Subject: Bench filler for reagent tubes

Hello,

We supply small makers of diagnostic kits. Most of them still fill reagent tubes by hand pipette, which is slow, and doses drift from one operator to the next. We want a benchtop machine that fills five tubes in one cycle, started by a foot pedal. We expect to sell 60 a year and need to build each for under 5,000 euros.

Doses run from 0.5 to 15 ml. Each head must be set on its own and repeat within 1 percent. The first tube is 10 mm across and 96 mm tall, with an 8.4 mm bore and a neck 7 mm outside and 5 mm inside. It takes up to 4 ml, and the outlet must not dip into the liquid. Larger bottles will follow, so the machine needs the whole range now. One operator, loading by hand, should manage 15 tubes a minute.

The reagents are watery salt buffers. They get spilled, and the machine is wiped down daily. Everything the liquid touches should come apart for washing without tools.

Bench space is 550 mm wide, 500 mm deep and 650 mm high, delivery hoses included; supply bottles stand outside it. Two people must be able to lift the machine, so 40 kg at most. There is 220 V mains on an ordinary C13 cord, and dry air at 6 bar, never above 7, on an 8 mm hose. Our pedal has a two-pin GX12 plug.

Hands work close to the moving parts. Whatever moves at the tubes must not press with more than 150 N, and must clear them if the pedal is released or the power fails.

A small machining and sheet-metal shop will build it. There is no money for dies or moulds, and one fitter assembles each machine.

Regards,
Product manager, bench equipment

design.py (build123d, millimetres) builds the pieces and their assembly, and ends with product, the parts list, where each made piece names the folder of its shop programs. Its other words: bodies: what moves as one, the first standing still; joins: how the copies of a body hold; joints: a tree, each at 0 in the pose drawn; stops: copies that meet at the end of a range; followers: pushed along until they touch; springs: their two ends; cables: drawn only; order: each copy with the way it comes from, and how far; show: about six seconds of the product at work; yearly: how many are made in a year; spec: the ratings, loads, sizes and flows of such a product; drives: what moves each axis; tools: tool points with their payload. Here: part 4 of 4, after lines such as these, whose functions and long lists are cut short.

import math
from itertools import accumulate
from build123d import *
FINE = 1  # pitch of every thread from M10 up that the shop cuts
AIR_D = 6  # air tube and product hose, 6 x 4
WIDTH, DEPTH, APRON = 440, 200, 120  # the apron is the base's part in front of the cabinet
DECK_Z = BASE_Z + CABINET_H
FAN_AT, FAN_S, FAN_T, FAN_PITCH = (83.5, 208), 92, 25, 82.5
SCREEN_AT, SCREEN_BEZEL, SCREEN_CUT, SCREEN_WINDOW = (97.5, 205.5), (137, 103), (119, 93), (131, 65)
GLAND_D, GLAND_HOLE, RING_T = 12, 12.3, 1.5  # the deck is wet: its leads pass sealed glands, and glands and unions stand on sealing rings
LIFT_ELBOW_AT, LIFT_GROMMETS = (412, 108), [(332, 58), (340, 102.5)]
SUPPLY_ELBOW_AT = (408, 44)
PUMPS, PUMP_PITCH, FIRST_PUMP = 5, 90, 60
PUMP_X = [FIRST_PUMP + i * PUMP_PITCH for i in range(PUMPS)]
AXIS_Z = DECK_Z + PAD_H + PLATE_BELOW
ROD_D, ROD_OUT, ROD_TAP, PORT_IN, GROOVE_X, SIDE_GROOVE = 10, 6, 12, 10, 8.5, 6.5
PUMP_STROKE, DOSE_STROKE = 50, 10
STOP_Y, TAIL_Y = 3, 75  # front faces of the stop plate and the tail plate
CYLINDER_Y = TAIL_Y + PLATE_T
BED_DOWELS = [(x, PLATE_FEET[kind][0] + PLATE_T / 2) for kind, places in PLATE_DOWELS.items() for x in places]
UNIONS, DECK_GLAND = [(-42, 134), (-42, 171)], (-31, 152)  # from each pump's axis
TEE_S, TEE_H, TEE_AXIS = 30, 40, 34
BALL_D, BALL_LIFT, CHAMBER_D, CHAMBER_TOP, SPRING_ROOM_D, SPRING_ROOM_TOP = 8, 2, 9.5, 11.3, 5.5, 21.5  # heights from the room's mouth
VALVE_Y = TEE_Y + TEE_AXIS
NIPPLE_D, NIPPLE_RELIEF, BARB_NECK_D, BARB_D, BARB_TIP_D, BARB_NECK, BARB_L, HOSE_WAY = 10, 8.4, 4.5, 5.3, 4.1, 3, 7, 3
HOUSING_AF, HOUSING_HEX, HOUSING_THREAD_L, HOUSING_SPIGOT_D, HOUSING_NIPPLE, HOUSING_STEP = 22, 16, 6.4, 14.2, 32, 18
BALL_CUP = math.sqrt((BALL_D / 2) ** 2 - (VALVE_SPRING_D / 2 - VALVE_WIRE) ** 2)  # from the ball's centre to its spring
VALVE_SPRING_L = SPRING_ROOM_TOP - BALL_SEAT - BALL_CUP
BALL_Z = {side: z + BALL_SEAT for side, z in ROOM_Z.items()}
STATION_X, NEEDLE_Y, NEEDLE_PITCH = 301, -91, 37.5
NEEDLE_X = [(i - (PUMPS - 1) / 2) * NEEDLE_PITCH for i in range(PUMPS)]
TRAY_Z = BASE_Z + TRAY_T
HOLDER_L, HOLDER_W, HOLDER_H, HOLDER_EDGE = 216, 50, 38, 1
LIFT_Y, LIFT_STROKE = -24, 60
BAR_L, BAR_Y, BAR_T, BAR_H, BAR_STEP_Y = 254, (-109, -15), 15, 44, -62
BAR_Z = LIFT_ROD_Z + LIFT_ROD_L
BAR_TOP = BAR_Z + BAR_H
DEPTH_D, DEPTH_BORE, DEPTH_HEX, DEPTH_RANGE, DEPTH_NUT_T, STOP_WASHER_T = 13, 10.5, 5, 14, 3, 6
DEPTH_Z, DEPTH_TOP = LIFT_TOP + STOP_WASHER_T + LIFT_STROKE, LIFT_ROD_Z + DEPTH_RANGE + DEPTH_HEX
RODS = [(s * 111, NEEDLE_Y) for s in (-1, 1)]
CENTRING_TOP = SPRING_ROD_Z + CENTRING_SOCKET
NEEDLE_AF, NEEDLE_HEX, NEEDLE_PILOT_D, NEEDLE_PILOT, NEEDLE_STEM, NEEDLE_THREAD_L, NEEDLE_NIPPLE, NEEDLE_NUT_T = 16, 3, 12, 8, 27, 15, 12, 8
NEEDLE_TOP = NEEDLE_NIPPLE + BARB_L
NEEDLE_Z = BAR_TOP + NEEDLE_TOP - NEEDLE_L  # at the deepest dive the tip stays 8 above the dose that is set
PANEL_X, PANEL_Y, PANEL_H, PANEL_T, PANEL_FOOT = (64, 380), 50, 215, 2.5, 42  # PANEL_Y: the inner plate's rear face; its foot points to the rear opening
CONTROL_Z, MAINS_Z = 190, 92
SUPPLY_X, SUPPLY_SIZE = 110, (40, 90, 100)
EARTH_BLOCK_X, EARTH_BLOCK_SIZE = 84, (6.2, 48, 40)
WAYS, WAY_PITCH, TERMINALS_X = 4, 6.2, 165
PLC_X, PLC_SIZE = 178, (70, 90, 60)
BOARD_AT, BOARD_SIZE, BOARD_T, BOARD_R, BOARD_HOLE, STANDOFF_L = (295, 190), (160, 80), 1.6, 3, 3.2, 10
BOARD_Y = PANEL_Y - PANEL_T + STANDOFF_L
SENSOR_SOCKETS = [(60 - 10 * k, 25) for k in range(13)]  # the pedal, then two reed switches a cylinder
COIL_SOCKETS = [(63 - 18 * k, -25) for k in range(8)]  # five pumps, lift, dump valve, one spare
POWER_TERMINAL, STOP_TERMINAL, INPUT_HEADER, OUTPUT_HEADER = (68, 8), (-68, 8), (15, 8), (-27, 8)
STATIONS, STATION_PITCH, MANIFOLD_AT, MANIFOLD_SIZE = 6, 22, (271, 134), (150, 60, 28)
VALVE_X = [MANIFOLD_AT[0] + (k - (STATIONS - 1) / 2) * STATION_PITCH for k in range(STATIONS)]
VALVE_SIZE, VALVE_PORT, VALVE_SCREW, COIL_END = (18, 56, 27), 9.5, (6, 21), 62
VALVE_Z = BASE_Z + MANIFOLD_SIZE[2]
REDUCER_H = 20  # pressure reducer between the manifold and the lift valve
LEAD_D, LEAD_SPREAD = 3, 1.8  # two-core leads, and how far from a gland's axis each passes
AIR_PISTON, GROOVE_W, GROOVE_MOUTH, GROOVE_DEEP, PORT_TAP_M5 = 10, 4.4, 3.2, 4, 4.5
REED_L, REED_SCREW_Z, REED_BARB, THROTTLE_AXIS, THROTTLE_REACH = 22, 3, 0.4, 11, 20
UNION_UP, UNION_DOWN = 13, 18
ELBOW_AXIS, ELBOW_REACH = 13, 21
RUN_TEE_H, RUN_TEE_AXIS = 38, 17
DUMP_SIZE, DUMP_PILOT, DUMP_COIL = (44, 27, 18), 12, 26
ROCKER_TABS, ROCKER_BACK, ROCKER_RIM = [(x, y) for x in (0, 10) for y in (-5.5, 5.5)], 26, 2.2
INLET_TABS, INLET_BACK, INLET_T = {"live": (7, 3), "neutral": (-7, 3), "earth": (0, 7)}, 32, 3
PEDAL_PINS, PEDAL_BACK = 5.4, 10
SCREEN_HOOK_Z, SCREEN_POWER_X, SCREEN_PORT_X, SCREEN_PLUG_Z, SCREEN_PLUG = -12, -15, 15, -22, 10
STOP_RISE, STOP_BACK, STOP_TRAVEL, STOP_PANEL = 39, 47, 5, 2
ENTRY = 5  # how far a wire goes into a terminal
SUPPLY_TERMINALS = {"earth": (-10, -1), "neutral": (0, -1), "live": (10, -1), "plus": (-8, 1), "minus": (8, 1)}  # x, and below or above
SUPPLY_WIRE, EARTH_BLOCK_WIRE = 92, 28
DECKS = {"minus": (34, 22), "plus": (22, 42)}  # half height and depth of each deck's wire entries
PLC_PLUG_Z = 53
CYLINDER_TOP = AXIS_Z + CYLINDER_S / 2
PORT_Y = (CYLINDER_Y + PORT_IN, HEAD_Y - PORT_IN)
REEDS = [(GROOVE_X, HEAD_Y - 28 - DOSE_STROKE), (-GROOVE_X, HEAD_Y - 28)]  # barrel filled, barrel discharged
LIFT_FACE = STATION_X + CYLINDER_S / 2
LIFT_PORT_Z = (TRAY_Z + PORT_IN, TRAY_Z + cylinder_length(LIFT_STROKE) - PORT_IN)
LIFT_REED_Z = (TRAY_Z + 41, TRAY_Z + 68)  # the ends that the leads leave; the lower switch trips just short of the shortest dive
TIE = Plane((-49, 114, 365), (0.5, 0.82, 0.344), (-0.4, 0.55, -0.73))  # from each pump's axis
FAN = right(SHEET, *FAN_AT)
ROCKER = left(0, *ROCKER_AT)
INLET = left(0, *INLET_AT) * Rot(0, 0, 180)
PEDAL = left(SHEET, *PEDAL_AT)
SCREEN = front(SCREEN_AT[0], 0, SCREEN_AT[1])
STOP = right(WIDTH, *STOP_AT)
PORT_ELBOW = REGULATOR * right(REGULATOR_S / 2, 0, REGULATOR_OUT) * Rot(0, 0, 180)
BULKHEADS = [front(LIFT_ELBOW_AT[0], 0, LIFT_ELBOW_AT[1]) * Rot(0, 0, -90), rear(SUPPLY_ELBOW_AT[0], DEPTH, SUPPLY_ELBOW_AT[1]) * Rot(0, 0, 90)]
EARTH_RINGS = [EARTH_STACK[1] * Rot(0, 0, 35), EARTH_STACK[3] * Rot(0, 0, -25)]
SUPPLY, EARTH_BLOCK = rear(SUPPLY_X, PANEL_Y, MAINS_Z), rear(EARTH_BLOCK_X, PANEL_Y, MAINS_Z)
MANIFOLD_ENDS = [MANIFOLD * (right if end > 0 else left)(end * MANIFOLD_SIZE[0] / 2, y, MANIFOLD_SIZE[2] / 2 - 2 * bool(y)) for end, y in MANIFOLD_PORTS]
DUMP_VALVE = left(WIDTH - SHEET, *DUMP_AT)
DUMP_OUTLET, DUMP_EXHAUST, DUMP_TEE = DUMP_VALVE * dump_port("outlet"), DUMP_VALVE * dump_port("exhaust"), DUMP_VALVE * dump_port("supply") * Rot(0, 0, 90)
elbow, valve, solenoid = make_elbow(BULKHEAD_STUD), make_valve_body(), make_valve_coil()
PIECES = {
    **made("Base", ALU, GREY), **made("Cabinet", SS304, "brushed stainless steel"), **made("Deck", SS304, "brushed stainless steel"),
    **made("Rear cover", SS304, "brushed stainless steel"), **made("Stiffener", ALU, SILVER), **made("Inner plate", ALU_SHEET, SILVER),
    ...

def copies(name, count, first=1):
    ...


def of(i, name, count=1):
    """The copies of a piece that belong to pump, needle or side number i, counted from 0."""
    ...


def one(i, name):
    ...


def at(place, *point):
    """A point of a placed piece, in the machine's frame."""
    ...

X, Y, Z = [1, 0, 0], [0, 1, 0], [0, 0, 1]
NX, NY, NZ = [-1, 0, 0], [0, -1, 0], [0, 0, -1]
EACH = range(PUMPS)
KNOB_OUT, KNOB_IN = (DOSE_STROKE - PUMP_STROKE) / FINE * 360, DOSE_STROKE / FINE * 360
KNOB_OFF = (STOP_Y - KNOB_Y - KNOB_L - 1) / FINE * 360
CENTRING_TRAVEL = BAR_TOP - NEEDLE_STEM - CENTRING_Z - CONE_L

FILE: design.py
BODIES = {
    "frame": ["Base-1"],
    **{f"piston {i + 1}": [one(i, name) for name in ("Pump rod", "Stop collar", "Collar screw", "Piston stud", "Piston spacer", "Seal carrier", "Face seal", "Piston")]
       + of(i, "Piston seal", 2) for i in EACH},
    **{f"knob {i + 1}": of(i, "Stroke knob") for i in EACH},
    **{f"{side} ball {i + 1}": [copy] for i in EACH for side, copy in zip(BALL_Z, of(i, "Valve ball", 2))},
    "head": ["Nozzle bar-1", "Lift cylinder rod-1", "Lift rod-1", "Lift washer-1", "Lift screw-1", "Depth nut-1", *copies("Guide sleeve", 2), *copies("Ball bush", 4),
             *copies("Bush spacer", 2), *copies("Circlip", 4), *copies("Flanged bush", 2), *copies("Bush screw", 8),
             *[copy for name in ("Needle holder", "Needle", "Needle nut", "Needle hose nut") for copy in copies(name, PUMPS)]],
    "depth sleeve": ["Depth sleeve-1"],
    "centring bar": ["Centring bar-1", *copies("Centring bush", PUMPS), *copies("Centring nut", PUMPS),
                     *[copy for name in ("Spring rod", "Spring rod screw", "Rod cap") for copy in copies(name, 2)]],
    "holder": ["Holder-1", *copies("Tube", PUMPS), *copies("Tube neck", PUMPS)],
    "fan rotor": ["Fan rotor-1"], "rocker": ["Mains rocker-1"], "stop mushroom": ["Stop mushroom-1"],
}

JOINTS = [
    *[{"name": f"stroke {i + 1}", "type": "screw", "on": "frame", "moves": f"knob {i + 1}", "at": [x, STOP_Y, AXIS_Z], "axis": Y, "pitch": FINE,
       "range": [KNOB_OFF, KNOB_IN], "comes_out": True, "holds_by": [one(i, "Lock tip"), one(i, "Stroke knob")]} for i, x in enumerate(PUMP_X)],
    *[{"name": f"pump {i + 1}", "type": "slide", "on": "frame", "moves": f"piston {i + 1}", "at": [x, CYLINDER_Y, AXIS_Z], "axis": NY,
       "range": [0, PUMP_STROKE], "after": {f"stroke {i + 1}": KNOB_OUT}} for i, x in enumerate(PUMP_X)],
    # The flow lifts a ball against its spring, as far as the lands in its chamber's roof.
    *[{"name": f"{side} {i + 1}", "type": "slide", "on": "frame", "moves": f"{side} ball {i + 1}", "at": [x, VALVE_Y, z], "axis": Z, "range": [0, BALL_LIFT],
       "holds_by": "load"} for i, x in enumerate(PUMP_X) for side, z in BALL_Z.items()],
    {"name": "dive", "type": "slide", "on": "frame", "moves": "head", "at": [STATION_X, LIFT_Y, BAR_Z], "axis": NZ, "range": [0, LIFT_STROKE]},
    {"name": "depth", "type": "screw", "on": "head", "moves": "depth sleeve", "at": [STATION_X, LIFT_Y, DEPTH_TOP], "axis": NZ, "pitch": FINE,
     "range": [0, DEPTH_RANGE / FINE * 360], "holds_by": ["Depth nut-1", "Depth sleeve-1"]},
    {"name": "centring", "type": "slide", "on": "head", "moves": "centring bar", "at": [STATION_X, NEEDLE_Y, BAR_TOP], "axis": Z, "range": [0, CENTRING_TRAVEL]},
    # The holder only lies on the tray between its ledges, and lifts as freely as it slides
    {"name": "load", "type": "slide", "on": "frame", "moves": "holder", "at": [STATION_X, NEEDLE_Y, TRAY_Z], "axis": NY, "range": [0, HOLDER_W + 10], "comes_out": True},
    {"name": "fan", "type": "hinge", "on": "frame", "moves": "fan rotor", "at": at(FAN, 0, 0, 0), "axis": X},
    {"name": "mains", "type": "hinge", "on": "frame", "moves": "rocker", "at": at(ROCKER, 0, 0, ROCKER_RIM / 2), "axis": Z, "range": [0, 16]},
    {"name": "emergency stop", "type": "slide", "on": "frame", "moves": "stop mushroom", "at": at(STOP, 0, 0, STOP_RISE), "axis": NX, "range": [0, STOP_TRAVEL]},
]

# Medium-strength threadlocker holds the threads that reciprocate: piston studs, collar screws, lift rod and lift screw, bush screws,
# centring nuts, spring rod screws and rod caps. None of the station's is undone for cleaning. They count as plain threads here
# The stroke knobs' threads and the valve ports' threads are greased.
JOINS = [
    ["Deck-1", "Cabinet-1", "weld"],  # TIG along the outside corners, ground, brushed and passivated
    # Nuts, standoffs and the earth stud are self-clinching: their knurls and flush heads sink into the sheet, and are drawn plain
    *[[copy, "Cabinet-1", "press"] for copy in [*copies("Flange nut", 6), *copies("Return nut", 8), *copies("Wall nut", 2), "Earth stud-1"]],
    *[[copy, "Inner plate-1", "press"] for copy in copies("Rail nut", 4) + copies("Standoff", 6)],
    ["Mains switch-1", "Cabinet-1", "snap"], ["Controller-1", "Controller rail-1", "snap"],
    *[[copy, "Rail-1", "snap"] for copy in ("Terminals-1", "Power supply-1", "Earth block-1")],
    *[[copy, one(i, "Pump cylinder"), "snap"] for i in EACH for copy in of(i, "Pump reed switch", 2)],
    *[[copy, "Lift cylinder-1", "snap"] for copy in copies("Lift reed switch", 2)],
    *[[copy, one(i, "Pump bed"), "press"] for i in EACH for copy in of(i, "Dowel", len(BED_DOWELS))],
    *[[copy, one(i, name), "press"] for i in EACH for copy, name in zip(of(i, "Valve seat", 2), ("Valve tee", "Valve housing"))],
    ["Screen glass-1", "Touch screen-1", "glue"], ["Pedal insert-1", "Pedal socket-1", "crimp"],  # as sold
    *[[one(i, part), one(i, whole), how] for part, whole, how, count in
      (("Earth sleeve", "Earth terminal", "crimp", 2), ("Lock tip", "Lock screw", "press", PUMPS), ("Tube neck", "Tube", "press", PUMPS)) for i in range(count)],
    *[[one(2 * i + k, "Clamp jaw"), one(i, name), "clamp"] for i in EACH for k, name in ((0, "Ferrule adaptor"), (0, "Barrel"), (1, "Barrel"), (1, "Valve tee"))],
    *[[copy, "Nozzle bar-1", "glue"] for copy in copies("Guide sleeve", 2)],  # retaining compound; a press would close the bushes' bore
    *[[one(i, "Needle"), one(i, "Needle holder"), "weld"] for i in EACH],  # laser-welded all round at both ends of the holder, which shuts the gap between them
    *[[copy, "Holder-1", "rests"] for copy in copies("Tube", PUMPS)],
]


# ================================================================ order of assembly
def put(names, way=None, travel=60, **words):
    return {"put": [names] if isinstance(names, str) else names, **({"from": way, "travel": travel} if way else {}), **words}


def group(name, steps, way=None, travel=60, **words):
    return [{"group": name, "steps": steps}, put(f"@{name}", way, travel, **words)]


def pump_steps(i):
    def clamp(k):
        return [put(one(2 * i + k, "Clamp jaw"), NZ), put(one(2 * i + k, "Clamp bow"), Z), put(one(2 * i + k, "Clamp nut"), Z)]

    def valve(k, host):
        """Filled with its mouth up; the seat then keeps ball and spring in."""
        return [put(of(i, host)), *[put(one(2 * i + k, name), NZ) for name in ("Valve spring", "Valve ball", "Valve seat", "Housing seal")]]

    cylinder = [put([one(i, "Pump cylinder"), one(i, "Pump rod")]),
                put(of(i, "Tail plate"), NY), put(of(i, "Tail screw", 4), NY), put(of(i, "Head plate"), Y, 80), put(of(i, "Head screw", 4), Y),
                put(of(i, "Pump reed switch", 2), Z, 20), put(of(i, "Pump reed screw", 2), Z), put(of(i, "Pump throttle", 2) + of(i, "Pump throttle elbow", 2), Z)]
    carrier = [put(of(i, "Seal carrier")), *[put(copy, way, 20) for copy, way in zip(of(i, "Piston seal", 2), (NY, Y))]]
    piston = [put(of(i, "Piston")), put(of(i, "Face seal"), NY, 20)]
    valves = [*valve(0, "Valve tee"), put(of(i, "Inlet housing"), NZ), *group(f"outlet valve {i + 1}", valve(1, "Valve housing"), Z),
              *[put(copy, way) for copy, way in zip(of(i, "Valve hose nut", 2), (NZ, Z))]]
    return [put(of(i, "Pump bed")), put(of(i, "Dowel", len(BED_DOWELS)), Z), put(of(i, "Stop plate"), Z), put(of(i, "Stop plate screw", 2), NZ),
            *group(f"cylinder {i + 1}", cylinder, Z), put(of(i, "Plate screw", 4), NZ),
            put(of(i, "Ferrule adaptor"), Y, 80), put(of(i, "Piston stud"), Y), put(of(i, "Piston spacer"), Y), *group(f"carrier {i + 1}", carrier, Y),
            *group(f"piston {i + 1}", piston, Y), put(of(i, "Barrel"), Y, 90), *clamp(0), put(of(i, "Gasket"), Y), *group(f"valves {i + 1}", valves, Y), *clamp(1)]


VALVE_UNITS = [*copies("Pump valve", PUMPS), *copies("Pump valve coil", PUMPS), "Lift valve-1", "Lift valve coil-1"]
ORDER = [
    put("Base-1"), put(copies("Foot", 4) + copies("Foot washer", 4), NZ, 20), put(copies("Foot screw", 4), NZ, 20),
    *group("control plate", [put("Inner plate-1"), put(copies("Standoff", 6) + copies("Rail nut", 4), NY), put(["Rail-1", "Controller rail-1"], Y),
                             put(copies("Rail screw", 4), Y), put(["Terminals-1", "Power supply-1", "Earth block-1"], Y),
                             put("Interface board-1", Y), put(copies("Board screw", 6), Y)], Z, 120),
    put(copies("Inner plate screw", 3), Z), put("Controller-1", Y),
    *group("valve island", [put("Manifold-1"), put("Lift reducer-1", Z), put(VALVE_UNITS, Z), put(copies("Valve screw", 10) + copies("Lift valve screw", 2), Z),
                            put(copies("Valve fitting", 12), Z), put("Supply fitting-1", X), put("Supply fitting-2", NX), put(copies("Silencer", 2), NX)], Z),
    put(copies("Manifold screw", 4), Z),
    *group("cabinet", [
        put("Cabinet-1"), put(copies("Flange nut", 6), Z), put(copies("Return nut", 8), NY), put(copies("Wall nut", 2), Y), put("Earth stud-1", NZ), put("Deck-1", Z),
        put("Stiffener-1", path=[[-20, 10, 0], [0, 0, -300]]), put(copies("Stiffener screw", 2), Z),
        put(copies("Union ring", 10) + copies("Gland ring", PUMPS), Z),
        put(copies("Deck union", 10), Z), put(copies("Union nut", 10), path=[[0, 0, -30], [15, 0, 0], [0, 0, -250]]),
        put(copies("Deck gland", PUMPS) + copies("Gland insert", PUMPS), Z), put(copies("Gland nut", PUMPS), NZ, 260), put(copies("Wall grommet", 2), NY),
        put("Bulkhead elbow-1", NY), put("Bulkhead nut-1", path=[[0, 40, 0], [-30, 0, 0], [0, 0, -120]]),
        put("Bulkhead elbow-2", Y), put("Bulkhead nut-2", path=[[0, -40, 0], [0, 0, -40]]),
        put(["Fan-1", "Fan rotor-1"], X), put(copies("Fan screw", 4), NX), put(copies("Fan nut", 4), X),
        put(["Mains switch-1", "Mains rocker-1"], NX), put("Mains inlet-1", NX), put(copies("Inlet screw", 2), NX), put(copies("Inlet nut", 2), X),
        put(["Pedal socket-1", "Pedal insert-1"], X), put("Pedal nut-1", NX),
        put(["Touch screen-1", "Screen glass-1"], NY), put(["Screen clamp-1", "Screen clamp-3"], NZ, 12),
        put(["Screen clamp-2", "Screen clamp-4"], path=[[0, 0, 8], [0, 50, 0], [0, 0, -260]]),
        put(copies("Screen screw", 4), Y, 30),
        put(["Stop button-1", "Stop mushroom-1"], X), put("Stop nut-1", NX), put("Stop contacts-1", NX),
        *group("dump valve", [put(["Dump valve-1", "Dump valve coil-1"]), put("Supply tee-1", NZ), put("Dump silencer-1", NZ), put("Dump fitting-1", Z)], NX),
        put(copies("Dump screw", 2), X), put(copies("Dump nut", 2), NX),
        *[put(names, path=[[0, 0, 15], [40, 0, 0], [0, 0, -50]])
          for names in ("Earth washer-1", ["Earth terminal-1", "Earth sleeve-1"], "Earth nut-1", ["Earth terminal-2", "Earth sleeve-2"], "Earth washer-2", "Earth nut-2")],
        put(["Regulator-1", "Filter bowl-1"], Y), put(copies("Regulator screw", 2), Y), put("Inlet elbow-1", X), put("Slide valve-1", Y), put("Outlet elbow-1", NX)], Z, 260),
    put(copies("Cabinet screw", 6), NZ, 20),
    *[step for i in EACH for step in [*group(f"pump {i + 1}", pump_steps(i), Z, 140), put(of(i, "Bed screw", 4), Z)]],
    *group("tray", [put("Tray-1"), put(copies("Ledge", 4), Z), put(copies("Ledge screw", 8), NZ), put(copies("Post", 2), Z), put(copies("Post foot screw", 2), NZ),
                    *group("lift", [put(["Lift cylinder-1", "Lift cylinder rod-1"]), put(copies("Lift reed switch", 2), X, 20), put(copies("Lift reed screw", 2), X),
                                    put(copies("Lift throttle", 2) + copies("Lift throttle elbow", 2), X), put("Stop washer-1", Z, 80),
                                    *group("lift rod", [put("Lift rod-1"), put("Depth nut-1", NZ), put("Depth sleeve-1", NZ)], Z)], Z),
                    put(copies("Lift cylinder screw", 4), NZ)], NY, 130),
    put(copies("Tray screw", 4), Z),
    *group("head", [
        put("Nozzle bar-1"), put(copies("Guide sleeve", 2), Z, 100), put(["Circlip-1", "Circlip-3"], NZ, 20), put(["Ball bush-1", "Ball bush-3"], Z, 100),
        put(copies("Bush spacer", 2), Z, 70), put(["Ball bush-2", "Ball bush-4"], Z), put(["Circlip-2", "Circlip-4"], Z, 20),
        put(copies("Flanged bush", 2), Z), put(copies("Bush screw", 8), Z),
        *[step for i in EACH for step in group(f"needle {i + 1}", [put(of(i, "Needle holder")), put(of(i, "Needle"), NZ, 130)], Z, 120)],
        put(copies("Needle nut", PUMPS), NZ, 100), put(copies("Needle hose nut", PUMPS), Z),
        *group("centring bar", [put("Centring bar-1"), put(copies("Centring bush", PUMPS), NZ), put(copies("Centring nut", PUMPS), Z), put(copies("Spring rod", 2), Z),
                                put(copies("Spring rod screw", 2), NZ), put(copies("Bar spring", 2), Z, 150)], NZ, 160),
        put(copies("Rod cap", 2), Z)], Z, 150),
    put("Lift washer-1", Z), put("Lift screw-1", Z),
    *group("bracket", [put("Top bracket-1"), put("Back plate-1", NZ), put(copies("Back plate screw", 2), NZ)], Z, 80),
    put(copies("Post washer", 2), Z), put(copies("Post top screw", 2), Z), put(copies("Wall screw", 2), NY, 130),
    put(copies("Stop collar", PUMPS), NY, 100), put(copies("Collar screw", PUMPS), NY, 100), put(copies("Stroke knob", PUMPS), NY, 70),
    put(copies("Lock screw", PUMPS) + copies("Lock tip", PUMPS), path=[[15, 0, 0], [0, 0, 80]]),
    put(copies("Cable tie", PUMPS), in_place="tied"), put("Rear cover-1", path=[[0, 0, -15], [0, 60, 0]]), put(copies("Cover screw", 6), Y),
    *group("holder", [put("Holder-1"), put(copies("Tube", PUMPS) + copies("Tube neck", PUMPS), Z)], NY),
]


# ================================================================ hoses, air tubes and wires
def cable(d, finish, way, last_body="frame"):
    through = [["frame", [round(v, 2) for v in place], [round(v, 3) for v in heading]] for place, heading in way]
    through[-1][0] = last_body
    return {"d": d, "finish": finish, "through": through}


def runs(d, finish, *corners):
    """A cable laid in straight runs, each corner rounded to more than three diameters."""
    radius, points = 3.3 * d, [Vector(*corner) for corner in corners]
    way = [(points[0], (points[1] - points[0]).normalized())]
    for before, corner, after in zip(points, points[1:], points[2:]):
        u, v = (corner - before).normalized(), (after - corner).normalized()
        back = radius * math.tan(math.radians(u.get_angle(v)) / 2)
        way += [(corner - u * back, u), (corner + v * back, v)]
    return cable(d, finish, way + [(points[-1], way[-1][1])])


def arch(d, finish, start, end, *points, last_body="frame"):
    """A free hose through the given points, with the directions in which it starts and ends."""
    points = [Vector(*p) for p in points]
    headings = [((b - a).normalized() + (c - b).normalized()).normalized() for a, b, c in zip(points, points[1:], points[2:])]
    return cable(d, finish, zip(points, [Vector(*start), *headings, Vector(*end)]), last_body)


def on_board(socket, y=BOARD_Y + BOARD_T, z=None):
    return BOARD_AT[0] - socket[0], y, z or BOARD_AT[1] + socket[1]


def supply_entry(core):
    x, end = SUPPLY_TERMINALS[core]
    return at(SUPPLY, x, end * (SUPPLY_SIZE[1] / 2 - ENTRY), SUPPLY_WIRE)


def terminal(way, deck, end):
    """A wire entry of the rail terminals: end is -1 below and 1 above."""
    half, depth = DECKS[deck]
    return TERMINALS_X + (way - (WAYS - 1) / 2) * WAY_PITCH, PANEL_Y + depth, MAINS_Z + end * (half - ENTRY)


BLUE_TUBE, BLACK_TUBE, HOSE, LEAD = "#1f9be8 plastic", "black plastic", "#eef0f0 plastic", "grey plastic"
CORE = {"live": "brown plastic", "neutral": "blue plastic", "earth": "#9bbf30 plastic", "plus": "red plastic", "minus": "#20308c plastic"}
WIRE_D, LOOM_D = 2, 5  # 0.75 mm2 cores, multicore looms
HOSE_ARCH = [(0.03, 479), (0.11, 517), (0.24, 551), (0.40, 565), (0.55, 556), (0.69, 531), (0.81, 490), (0.91, 433), (0.96, 384)]  # share of the span, height
THROTTLE_Z, FITTING_Z, LANE_Z = CYLINDER_TOP + THROTTLE_AXIS, VALVE_Z + VALVE_SIZE[2] + 5, 261
COIL_Y, COIL_Z = MANIFOLD_AT[1] - COIL_END + 8, VALVE_Z + VALVE_SIZE[2]
PLC_Y, PLC_TOP, PLC_BOTTOM = PANEL_Y + PLC_PLUG_Z, CONTROL_Z + PLC_SIZE[1] / 2, CONTROL_Z - PLC_SIZE[1] / 2


def pump_lines(i):
    """Product hose, four air tubes and two sensor leads of one pump."""
    x, needle = PUMP_X[i], STATION_X + NEEDLE_X[i]
    (blue_x, blue_y), (black_x, black_y) = UNIONS
    hole_x, hole_y = x + DECK_GLAND[0], DECK_GLAND[1]
    tie = Pos(x, 0, 0) * TIE.location
    lines = [
        arch(AIR_D, HOSE, Z, NZ, (x, VALVE_Y, AXIS_Z + TEE_H / 2 + HOUSING_NIPPLE + BARB_L),
             *[(x + s * (needle - x), VALVE_Y + s * (NEEDLE_Y - VALVE_Y), z) for s, z in HOSE_ARCH],
             (needle, NEEDLE_Y, BAR_TOP + NEEDLE_TOP), last_body="head"),
        arch(AIR_D, BLUE_TUBE, NX, NZ, (x - THROTTLE_REACH + 2, PORT_Y[0], THROTTLE_Z), (x - 38, 103, THROTTLE_Z - 1), at(tie, -1.8, 0, 0), (x - 53, 126, 343),
             (x - 47, 132, 322), (x + blue_x, blue_y, DECK_Z + RING_T + UNION_UP - 2)),
        arch(AIR_D, BLACK_TUBE, NX, NZ, (x - THROTTLE_REACH + 2, PORT_Y[1], THROTTLE_Z), (x - 38, 166, 372), (x - 51, 167, 361), (x - 54, 169, 343),
             (x - 48, 170, 324), (x + black_x, black_y, DECK_Z + RING_T + UNION_UP - 2))]
    for finish, port, (union_x, union_y) in zip((BLUE_TUBE, BLACK_TUBE), (-VALVE_PORT, VALVE_PORT), UNIONS):
        start, end = (VALVE_X[i], MANIFOLD_AT[1] + port), (x + union_x, union_y)
        lines.append(runs(AIR_D, finish, (*start, FITTING_Z), (*start, 150), (*end, 240), (*end, DECK_Z - UNION_DOWN + 10)))
    for (groove, y), side, socket in zip(REEDS, (1, -1), SENSOR_SOCKETS[2 * i + 1:]):
        z, through, lane = CYLINDER_TOP - GROOVE_DEEP / 2, hole_x - LEAD_SPREAD * side, LANE_Z + 2 - 2 * side
        lines.append(runs(LEAD_D, LEAD, (x + groove, y, z), (x + groove, 127, z), (x + groove, 111 - 4 * side, z + 9 + 3 * side),
                          at(tie, 2.6, -1.55 * side, -9), at(tie, 2.6, -1.55 * side, 14),
                          (x - 43 - LEAD_SPREAD * side, 139 + 2 * side, 338), (through, hole_y, 320), (through, hole_y, lane), (through, 118, lane),
                          on_board(socket, 80, lane), on_board(socket, 80), on_board(socket)))
    return lines


def supply_lines():
    """From the regulator to the tee; from there to the lift's end of the manifold, and through the dump valve to the pumps' end."""
    supply_x, supply_z = SUPPLY_ELBOW_AT
    outlet, inlet = at(PORT_ELBOW, ELBOW_REACH - 10, 0, ELBOW_AXIS), at(BULKHEADS[1], ELBOW_REACH - 10, 0, ELBOW_AXIS)
    run, branch, dumped = at(DUMP_TEE, 0, 0, RUN_TEE_H - 10), at(DUMP_TEE, ELBOW_REACH - 10, 0, RUN_TEE_AXIS), at(DUMP_OUTLET, 0, 0, 5)
    lift, pumps = (at(end, 0, 0, 5) for end in MANIFOLD_ENDS[:2])
    return [runs(AIR_D, BLUE_TUBE, outlet, (*outlet[:2], 125), (*inlet[:2], 90), inlet),
            runs(AIR_D, BLUE_TUBE, (supply_x, DEPTH - UNION_DOWN + 10, supply_z), (supply_x, run[1], supply_z), (*run[:2], 80), run),
            runs(AIR_D, BLUE_TUBE, branch, (386, *branch[1:]), (386, *lift[1:]), lift),
            runs(AIR_D, BLUE_TUBE, dumped, (*dumped[:2], 204), (372, 180, 204), (372, 180, 38), (152, 180, 38), (152, *pumps[1:]), pumps)]


def lift_lines():
    """The lift cylinder's three air tubes and two sensor leads."""
    (hose_x, hose_z), (lead_x, lead_z) = LIFT_GROMMETS
    elbow_x, elbow_z = LIFT_ELBOW_AT
    barrel_x, lift_x = LIFT_FACE + THROTTLE_AXIS, VALVE_X[PUMPS]
    near, far = MANIFOLD_AT[1] - VALVE_PORT, MANIFOLD_AT[1] + VALVE_PORT
    fitting, over = FITTING_Z + REDUCER_H, FITTING_Z + REDUCER_H + 38
    lines = [
        arch(AIR_D, "#1f4fd0 plastic", NZ, Z, (barrel_x, LIFT_Y, LIFT_PORT_Z[1] - THROTTLE_REACH + 2), (338, -24, 87), (354, -24, 68), (384, -18, 59), (406, -14, 69),
             (elbow_x, -ELBOW_AXIS, elbow_z - ELBOW_REACH + 2)),
        runs(AIR_D, BLUE_TUBE, (lift_x, near, fitting), (lift_x, near, over), (elbow_x, near, over), (elbow_x, 60, elbow_z), (elbow_x, UNION_DOWN - 10, elbow_z)),
        runs(AIR_D, BLACK_TUBE, (lift_x, far, fitting), (lift_x, far, over), (398, far, over), (398, 90, hose_z), (398, 25, hose_z), (hose_x, 25, hose_z),
             (hose_x, LIFT_Y + THROTTLE_REACH - 10, hose_z))]
    for z, side, socket in zip(LIFT_REED_Z, (-1, 1), SENSOR_SOCKETS[-2:]):
        groove, level = (LIFT_FACE - GROOVE_DEEP / 2, LIFT_Y + GROOVE_X), lead_z + 1.6 * side
        lines.append(runs(LEAD_D, LEAD, (*groove, z), (*groove, level), (lead_x, groove[1], level), (lead_x, 22 - 2 * side, level),
                          on_board(socket, 22 - 2 * side, LANE_Z), on_board(socket, 80, LANE_Z), on_board(socket, 80), on_board(socket)))
    return lines


def mains_wires():
    """Inlet with fuse, two-pole switch, power supply; the earth goes by its own stud and the earth block."""
    wires = []
    for k, core in enumerate(("live", "neutral")):
        tab, screw = at(INLET, *INLET_TABS[core], -INLET_BACK), supply_entry(core)
        fed, switched = (at(ROCKER, *place, -ROCKER_BACK) for place in ROCKER_TABS[k::2])
        up, back, floor = 48 + 6 * k, 60 + 6 * k, 43 - 3 * k
        wires += [runs(WIRE_D, CORE[core], tab, (up, *tab[1:]), (up, *fed[1:]), fed),
                  runs(WIRE_D, CORE[core], switched, (back, *switched[1:]), (back, screw[1] + 8 * k, floor), (*screw[:2], floor), screw)]
    tab, screw = at(INLET, *INLET_TABS["earth"], -INLET_BACK), supply_entry("earth")
    below, above = (at(EARTH_BLOCK, 0, end * (EARTH_BLOCK_SIZE[1] / 2 - ENTRY), EARTH_BLOCK_WIRE) for end in (-1, 1))
    incoming, onward = ([at(ring, x, 0, 1.65) for x in (17, 34)] for ring in EARTH_RINGS)
    return wires + [runs(WIRE_D, CORE["earth"], *incoming, (44, *tab[1:]), tab),
                    runs(WIRE_D, CORE["earth"], *onward, (50, above[1], 125), (*above[:2], 125), above),
                    runs(WIRE_D, CORE["earth"], below, (*below[:2], 37), (*screw[:2], 37), screw)]


def control_wires():
    """The 24 V side."""
    wires = []
    for core, side in (("plus", 1), ("minus", -1)):
        screw, deck_y, lane = supply_entry(core), PANEL_Y + DECKS[core][1], 133 - 5 * side
        fan, screen = at(FAN, 1.1 * side, -FAN_S / 2, 2), at(SCREEN, SCREEN_POWER_X - 3 * side, -SCREEN_CUT[1] / 2, SCREEN_PLUG_Z)
        fed_x, plc_x = terminal(2, core, 1)[0], terminal(3, core, 1)[0] + 3 * (1 - side)
        board = (POWER_TERMINAL[0], POWER_TERMINAL[1] + 2.5 * side)

        def entry(way, end, z):
            x, y, inside = terminal(way, core, end)
            return (x, y, z), (x, y, inside)

        wires += [runs(WIRE_D, CORE[core], screw, (*screw[:2], 147 - 3 * side), (fed_x, screw[1], 147 - 3 * side), (fed_x, 122, lane), *entry(2, 1, lane)),
                  runs(WIRE_D, CORE[core], fan, (*fan[:2], 139.5), (50, deck_y, 139.5), *entry(0, 1, 139.5)),
                  runs(WIRE_D, CORE[core], screen, (*screen[:2], 142.5), (screen[0], deck_y, 142.5), *entry(1, 1, 142.5)),
                  runs(WIRE_D, CORE[core], (plc_x, PLC_Y, PLC_BOTTOM), (plc_x, PLC_Y, 135 - side), *entry(3, 1, lane - 3)),
                  runs(WIRE_D, CORE[core], on_board(board), on_board(board, 80 + 10 * side), (218, 80 + 10 * side, 180 - 4 * side), (218, 80 + 10 * side, 140),
                       (200, deck_y, 115), (200, deck_y, 48), *entry(3, -1, 48))]
        contact, loop = at(STOP, 5, -16 * side, 8 - STOP_BACK), (STOP_TERMINAL[0], STOP_TERMINAL[1] + 2.5 * side)
        out = contact[2] - 16 * side
        wires.append(runs(WIRE_D, CORE["plus"], contact, (*contact[:2], out), (384, contact[1] + 14, out), on_board(loop, 90), on_board(loop)))
    port, pedal = at(SCREEN, SCREEN_PORT_X, -SCREEN_CUT[1] / 2, SCREEN_PLUG_Z), at(PEDAL, 0, 0, -PEDAL_BACK)
    serial = (PLC_X - 6, PLC_Y, PLC_TOP)
    wires += [runs(LEAD_D, LEAD, port, (*port[:2], 140), (serial[0], port[1], 140), (serial[0], port[1], 263), (*serial[:2], 263), serial),
              runs(LEAD_D, LEAD, pedal, (36, *pedal[1:]), (36, pedal[1], 256),
                   on_board(SENSOR_SOCKETS[0], 80, 256), on_board(SENSOR_SOCKETS[0], 80), on_board(SENSOR_SOCKETS[0]))]
    for header, start, lane in ((INPUT_HEADER, PLC_TOP, 253), (OUTPUT_HEADER, PLC_BOTTOM, 126)):
        wires.append(runs(LOOM_D, LEAD, (PLC_X + 12, PLC_Y, start), (PLC_X + 12, PLC_Y, lane), on_board(header, PLC_Y, lane), on_board(header, PLC_Y), on_board(header)))
    tops = [COIL_Z + REDUCER_H * (k == PUMPS) for k in range(STATIONS)]
    coils = [[(x, COIL_Y, top), (x, COIL_Y, top + 20)] for x, top in zip(VALVE_X, tops)]
    for start, socket in zip(coils, COIL_SOCKETS):
        wires.append(runs(LEAD_D, "black plastic", *start, on_board(socket, COIL_Y, 145), on_board(socket, COIL_Y), on_board(socket)))
    dump, socket = at(DUMP_VALVE, DUMP_SIZE[0] / 2 + DUMP_PILOT + DUMP_COIL / 2, DUMP_SIZE[1] / 2, DUMP_SIZE[2] / 2), COIL_SOCKETS[STATIONS]
    wires.append(runs(LEAD_D, "black plastic", dump, (*dump[:2], 178), on_board(socket, 90), on_board(socket)))
    return wires


def cycle(joint, value):
    return {f"{joint} {i + 1}": value for i in EACH}


product = {
    "name": "Five-head diagnostic reagent filler",
    "yearly": 60,
    "pieces": PIECES,
    "bodies": BODIES,
    "joins": JOINS,
    "joints": JOINTS,
    "stops": [{"joint": "centring", "at": 0, "between": ["Rod cap-1", "Flanged bush-1"]},
              {"joint": "centring", "at": CENTRING_TRAVEL, "between": ["Centring bush-3", "Needle holder-3"]},
              {"joint": "dive", "at": LIFT_STROKE, "between": ["Depth sleeve-1", "Stop washer-1"]},
              {"joint": "load", "at": 0, "between": ["Holder-1", "Ledge-3"]},
              *[{"joint": f"stroke {i + 1}", "at": KNOB_IN, "between": [one(i, "Stroke knob"), one(i, "Stop collar")]} for i in EACH],
              *[{"joint": f"{side} {i + 1}", "at": BALL_LIFT, "between": [copy, one(i, host)]}
                for i in EACH for side, copy, host in zip(BALL_Z, of(i, "Valve ball", 2), ("Valve tee", "Valve housing"))]],
    "followers": [{"joint": "centring", "between": ["Centring bush-3", "Tube neck-3"], "toward": -1}],
    "springs": [*[{"copy": one(i, "Bar spring"), "from": ["head", [STATION_X + x, y, BAR_TOP - BAR_T]], "to": ["centring bar", [STATION_X + x, y, CENTRING_TOP]]}
                  for i, (x, y) in enumerate(RODS)],
                *[{"copy": copy, "from": ["frame", [x, VALVE_Y, z + BALL_CUP + VALVE_SPRING_L]], "to": [f"{side} ball {i + 1}", [x, VALVE_Y, z + BALL_CUP]]}
                  for i, x in enumerate(PUMP_X) for (side, z), copy in zip(BALL_Z.items(), of(i, "Valve spring", 2))]],
    # Peak is the air's force, rated what the seals' friction leaves: 6 bar on a pump's 412 mm2, 2 bar on the lift's 491 mm2 as it rises.
    # The lift's reducer can't be set higher, so the head comes down with 82 N and 31 N of weight at most.
    # The station is open and its needles are bare: the pedal is hold-to-run, and letting it go raises the head.
    "drives": [*[{"joint": f"pump {i + 1}", "by": [one(i, "Pump cylinder"), one(i, "Pump rod")], "rated": 220, "peak": 247, "speed": 100} for i in EACH],
               {"joint": "dive", "by": ["Lift cylinder-1", "Lift cylinder rod-1"], "rated": 80, "peak": 98, "speed": 150}],
    "tools": [{"on": "Needle-3", "at": [STATION_X, NEEDLE_Y, NEEDLE_Z], "payload_kg": 0.075}],  # five full doses; they pass through the needles and aren't carried

    # Mains, 220 V 0.4 A: fused C14 inlet, two-pole rocker, power supply; the earth goes to its stud in the cabinet,
    #   then by the earth block to the rail, the inner plate, the base (left bare under that plate's foot) and the power supply. The mains tabs take fully insulated receptacles.
    # 24 V, 2.5 A from the power supply, by the rail terminals: fan 0.12 A, screen 0.13 A, controller 0.13 A, interface board 1 A.
    # Coil rail, 24 V 0.9 A: from the board's 2 A fuse through the emergency stop's NC contact. Without it the dump valve shuts off
    #   and vents the pumps' zone of the manifold, and the lift valve's spring sends the head up, off whatever it had caught.
    # Pump cylinders 1 to 5: 5/2 valves on outputs Y0 to Y4; a dead coil draws its piston back, so a stop never doses.
    # Lift cylinder: 5/2 valve on Y5. Dump valve: Y6; the screen's setting page drops it, so that the stroke knobs turn unloaded. Y7 is spare.
    #   Each coil takes 0.125 A by a two-core lead from its keyed socket on the board, which has its flyback diode; one loom brings the outputs.
    # Pedal: input X0. Reed switches, two a cylinder: X1 to X12, by two-core leads to keyed sockets. Coil rail watch: X13. One loom.
    #   Suction and the end of the dive are timed, so no switch has to be moved when a dose or the depth is changed.
    # Screen: RS-485 lead to the controller.
    # Air, 6 bar and 7 at most: slide valve, filter-regulator, tee; from there through the dump valve to the pumps' zone, and straight to
    #   the lift's zone and its reducer. The slide valve vents both zones and the lift cylinder, and the head sinks gently on its throttle.
    # Delivery hoses: food-grade PE 6 x 4, 10 bar. The pedal, mains cord and suction hoses are loose accessories, and aren't fitted.
    "cables": [*[line for i in EACH for line in pump_lines(i)], *lift_lines(), *supply_lines(), *mains_wires(), *control_wires()],
    "order": ORDER,
    "show": [{"move": {**cycle("pump", DOSE_STROKE), **cycle("inlet", BALL_LIFT)}, "seconds": 1},
             {"move": {"dive": LIFT_STROKE, **cycle("inlet", 0)}, "seconds": 1.2},
             {"move": {**cycle("pump", 0), **cycle("outlet", BALL_LIFT)}, "seconds": 1.2},
             {"move": {"dive": 0, **cycle("outlet", 0)}, "seconds": 1.2},
             {"move": {"load": HOLDER_W}, "seconds": 0.8},
             {"move": {"load": 0}, "seconds": 0.8}],
    "spec": {
        "grams": 30000,
        "volts": 220, "watts": 50,
        "loads": [{"in": "Barrel-1", "bar": 9.2}],  # a blocked outlet with the regulator at its highest
        "flows": [*[{"of": "water", "bar": 1, "in": [x, VALVE_Y, AXIS_Z - TEE_H / 2 - HOUSING_NIPPLE], "out": [x, VALVE_Y, AXIS_Z + TEE_H / 2 + HOUSING_NIPPLE],
                     "open": {f"inlet {i + 1}": BALL_LIFT, f"outlet {i + 1}": BALL_LIFT}, "shut": {f"inlet {i + 1}": 0, f"outlet {i + 1}": 0}, "bore": 2}
                    for i, x in enumerate(PUMP_X)],
                  {"of": "water", "bar": 1, "in": [STATION_X, NEEDLE_Y, BAR_TOP + NEEDLE_NIPPLE], "out": [STATION_X, NEEDLE_Y, NEEDLE_Z + 2], "bore": 2}],
    },
}
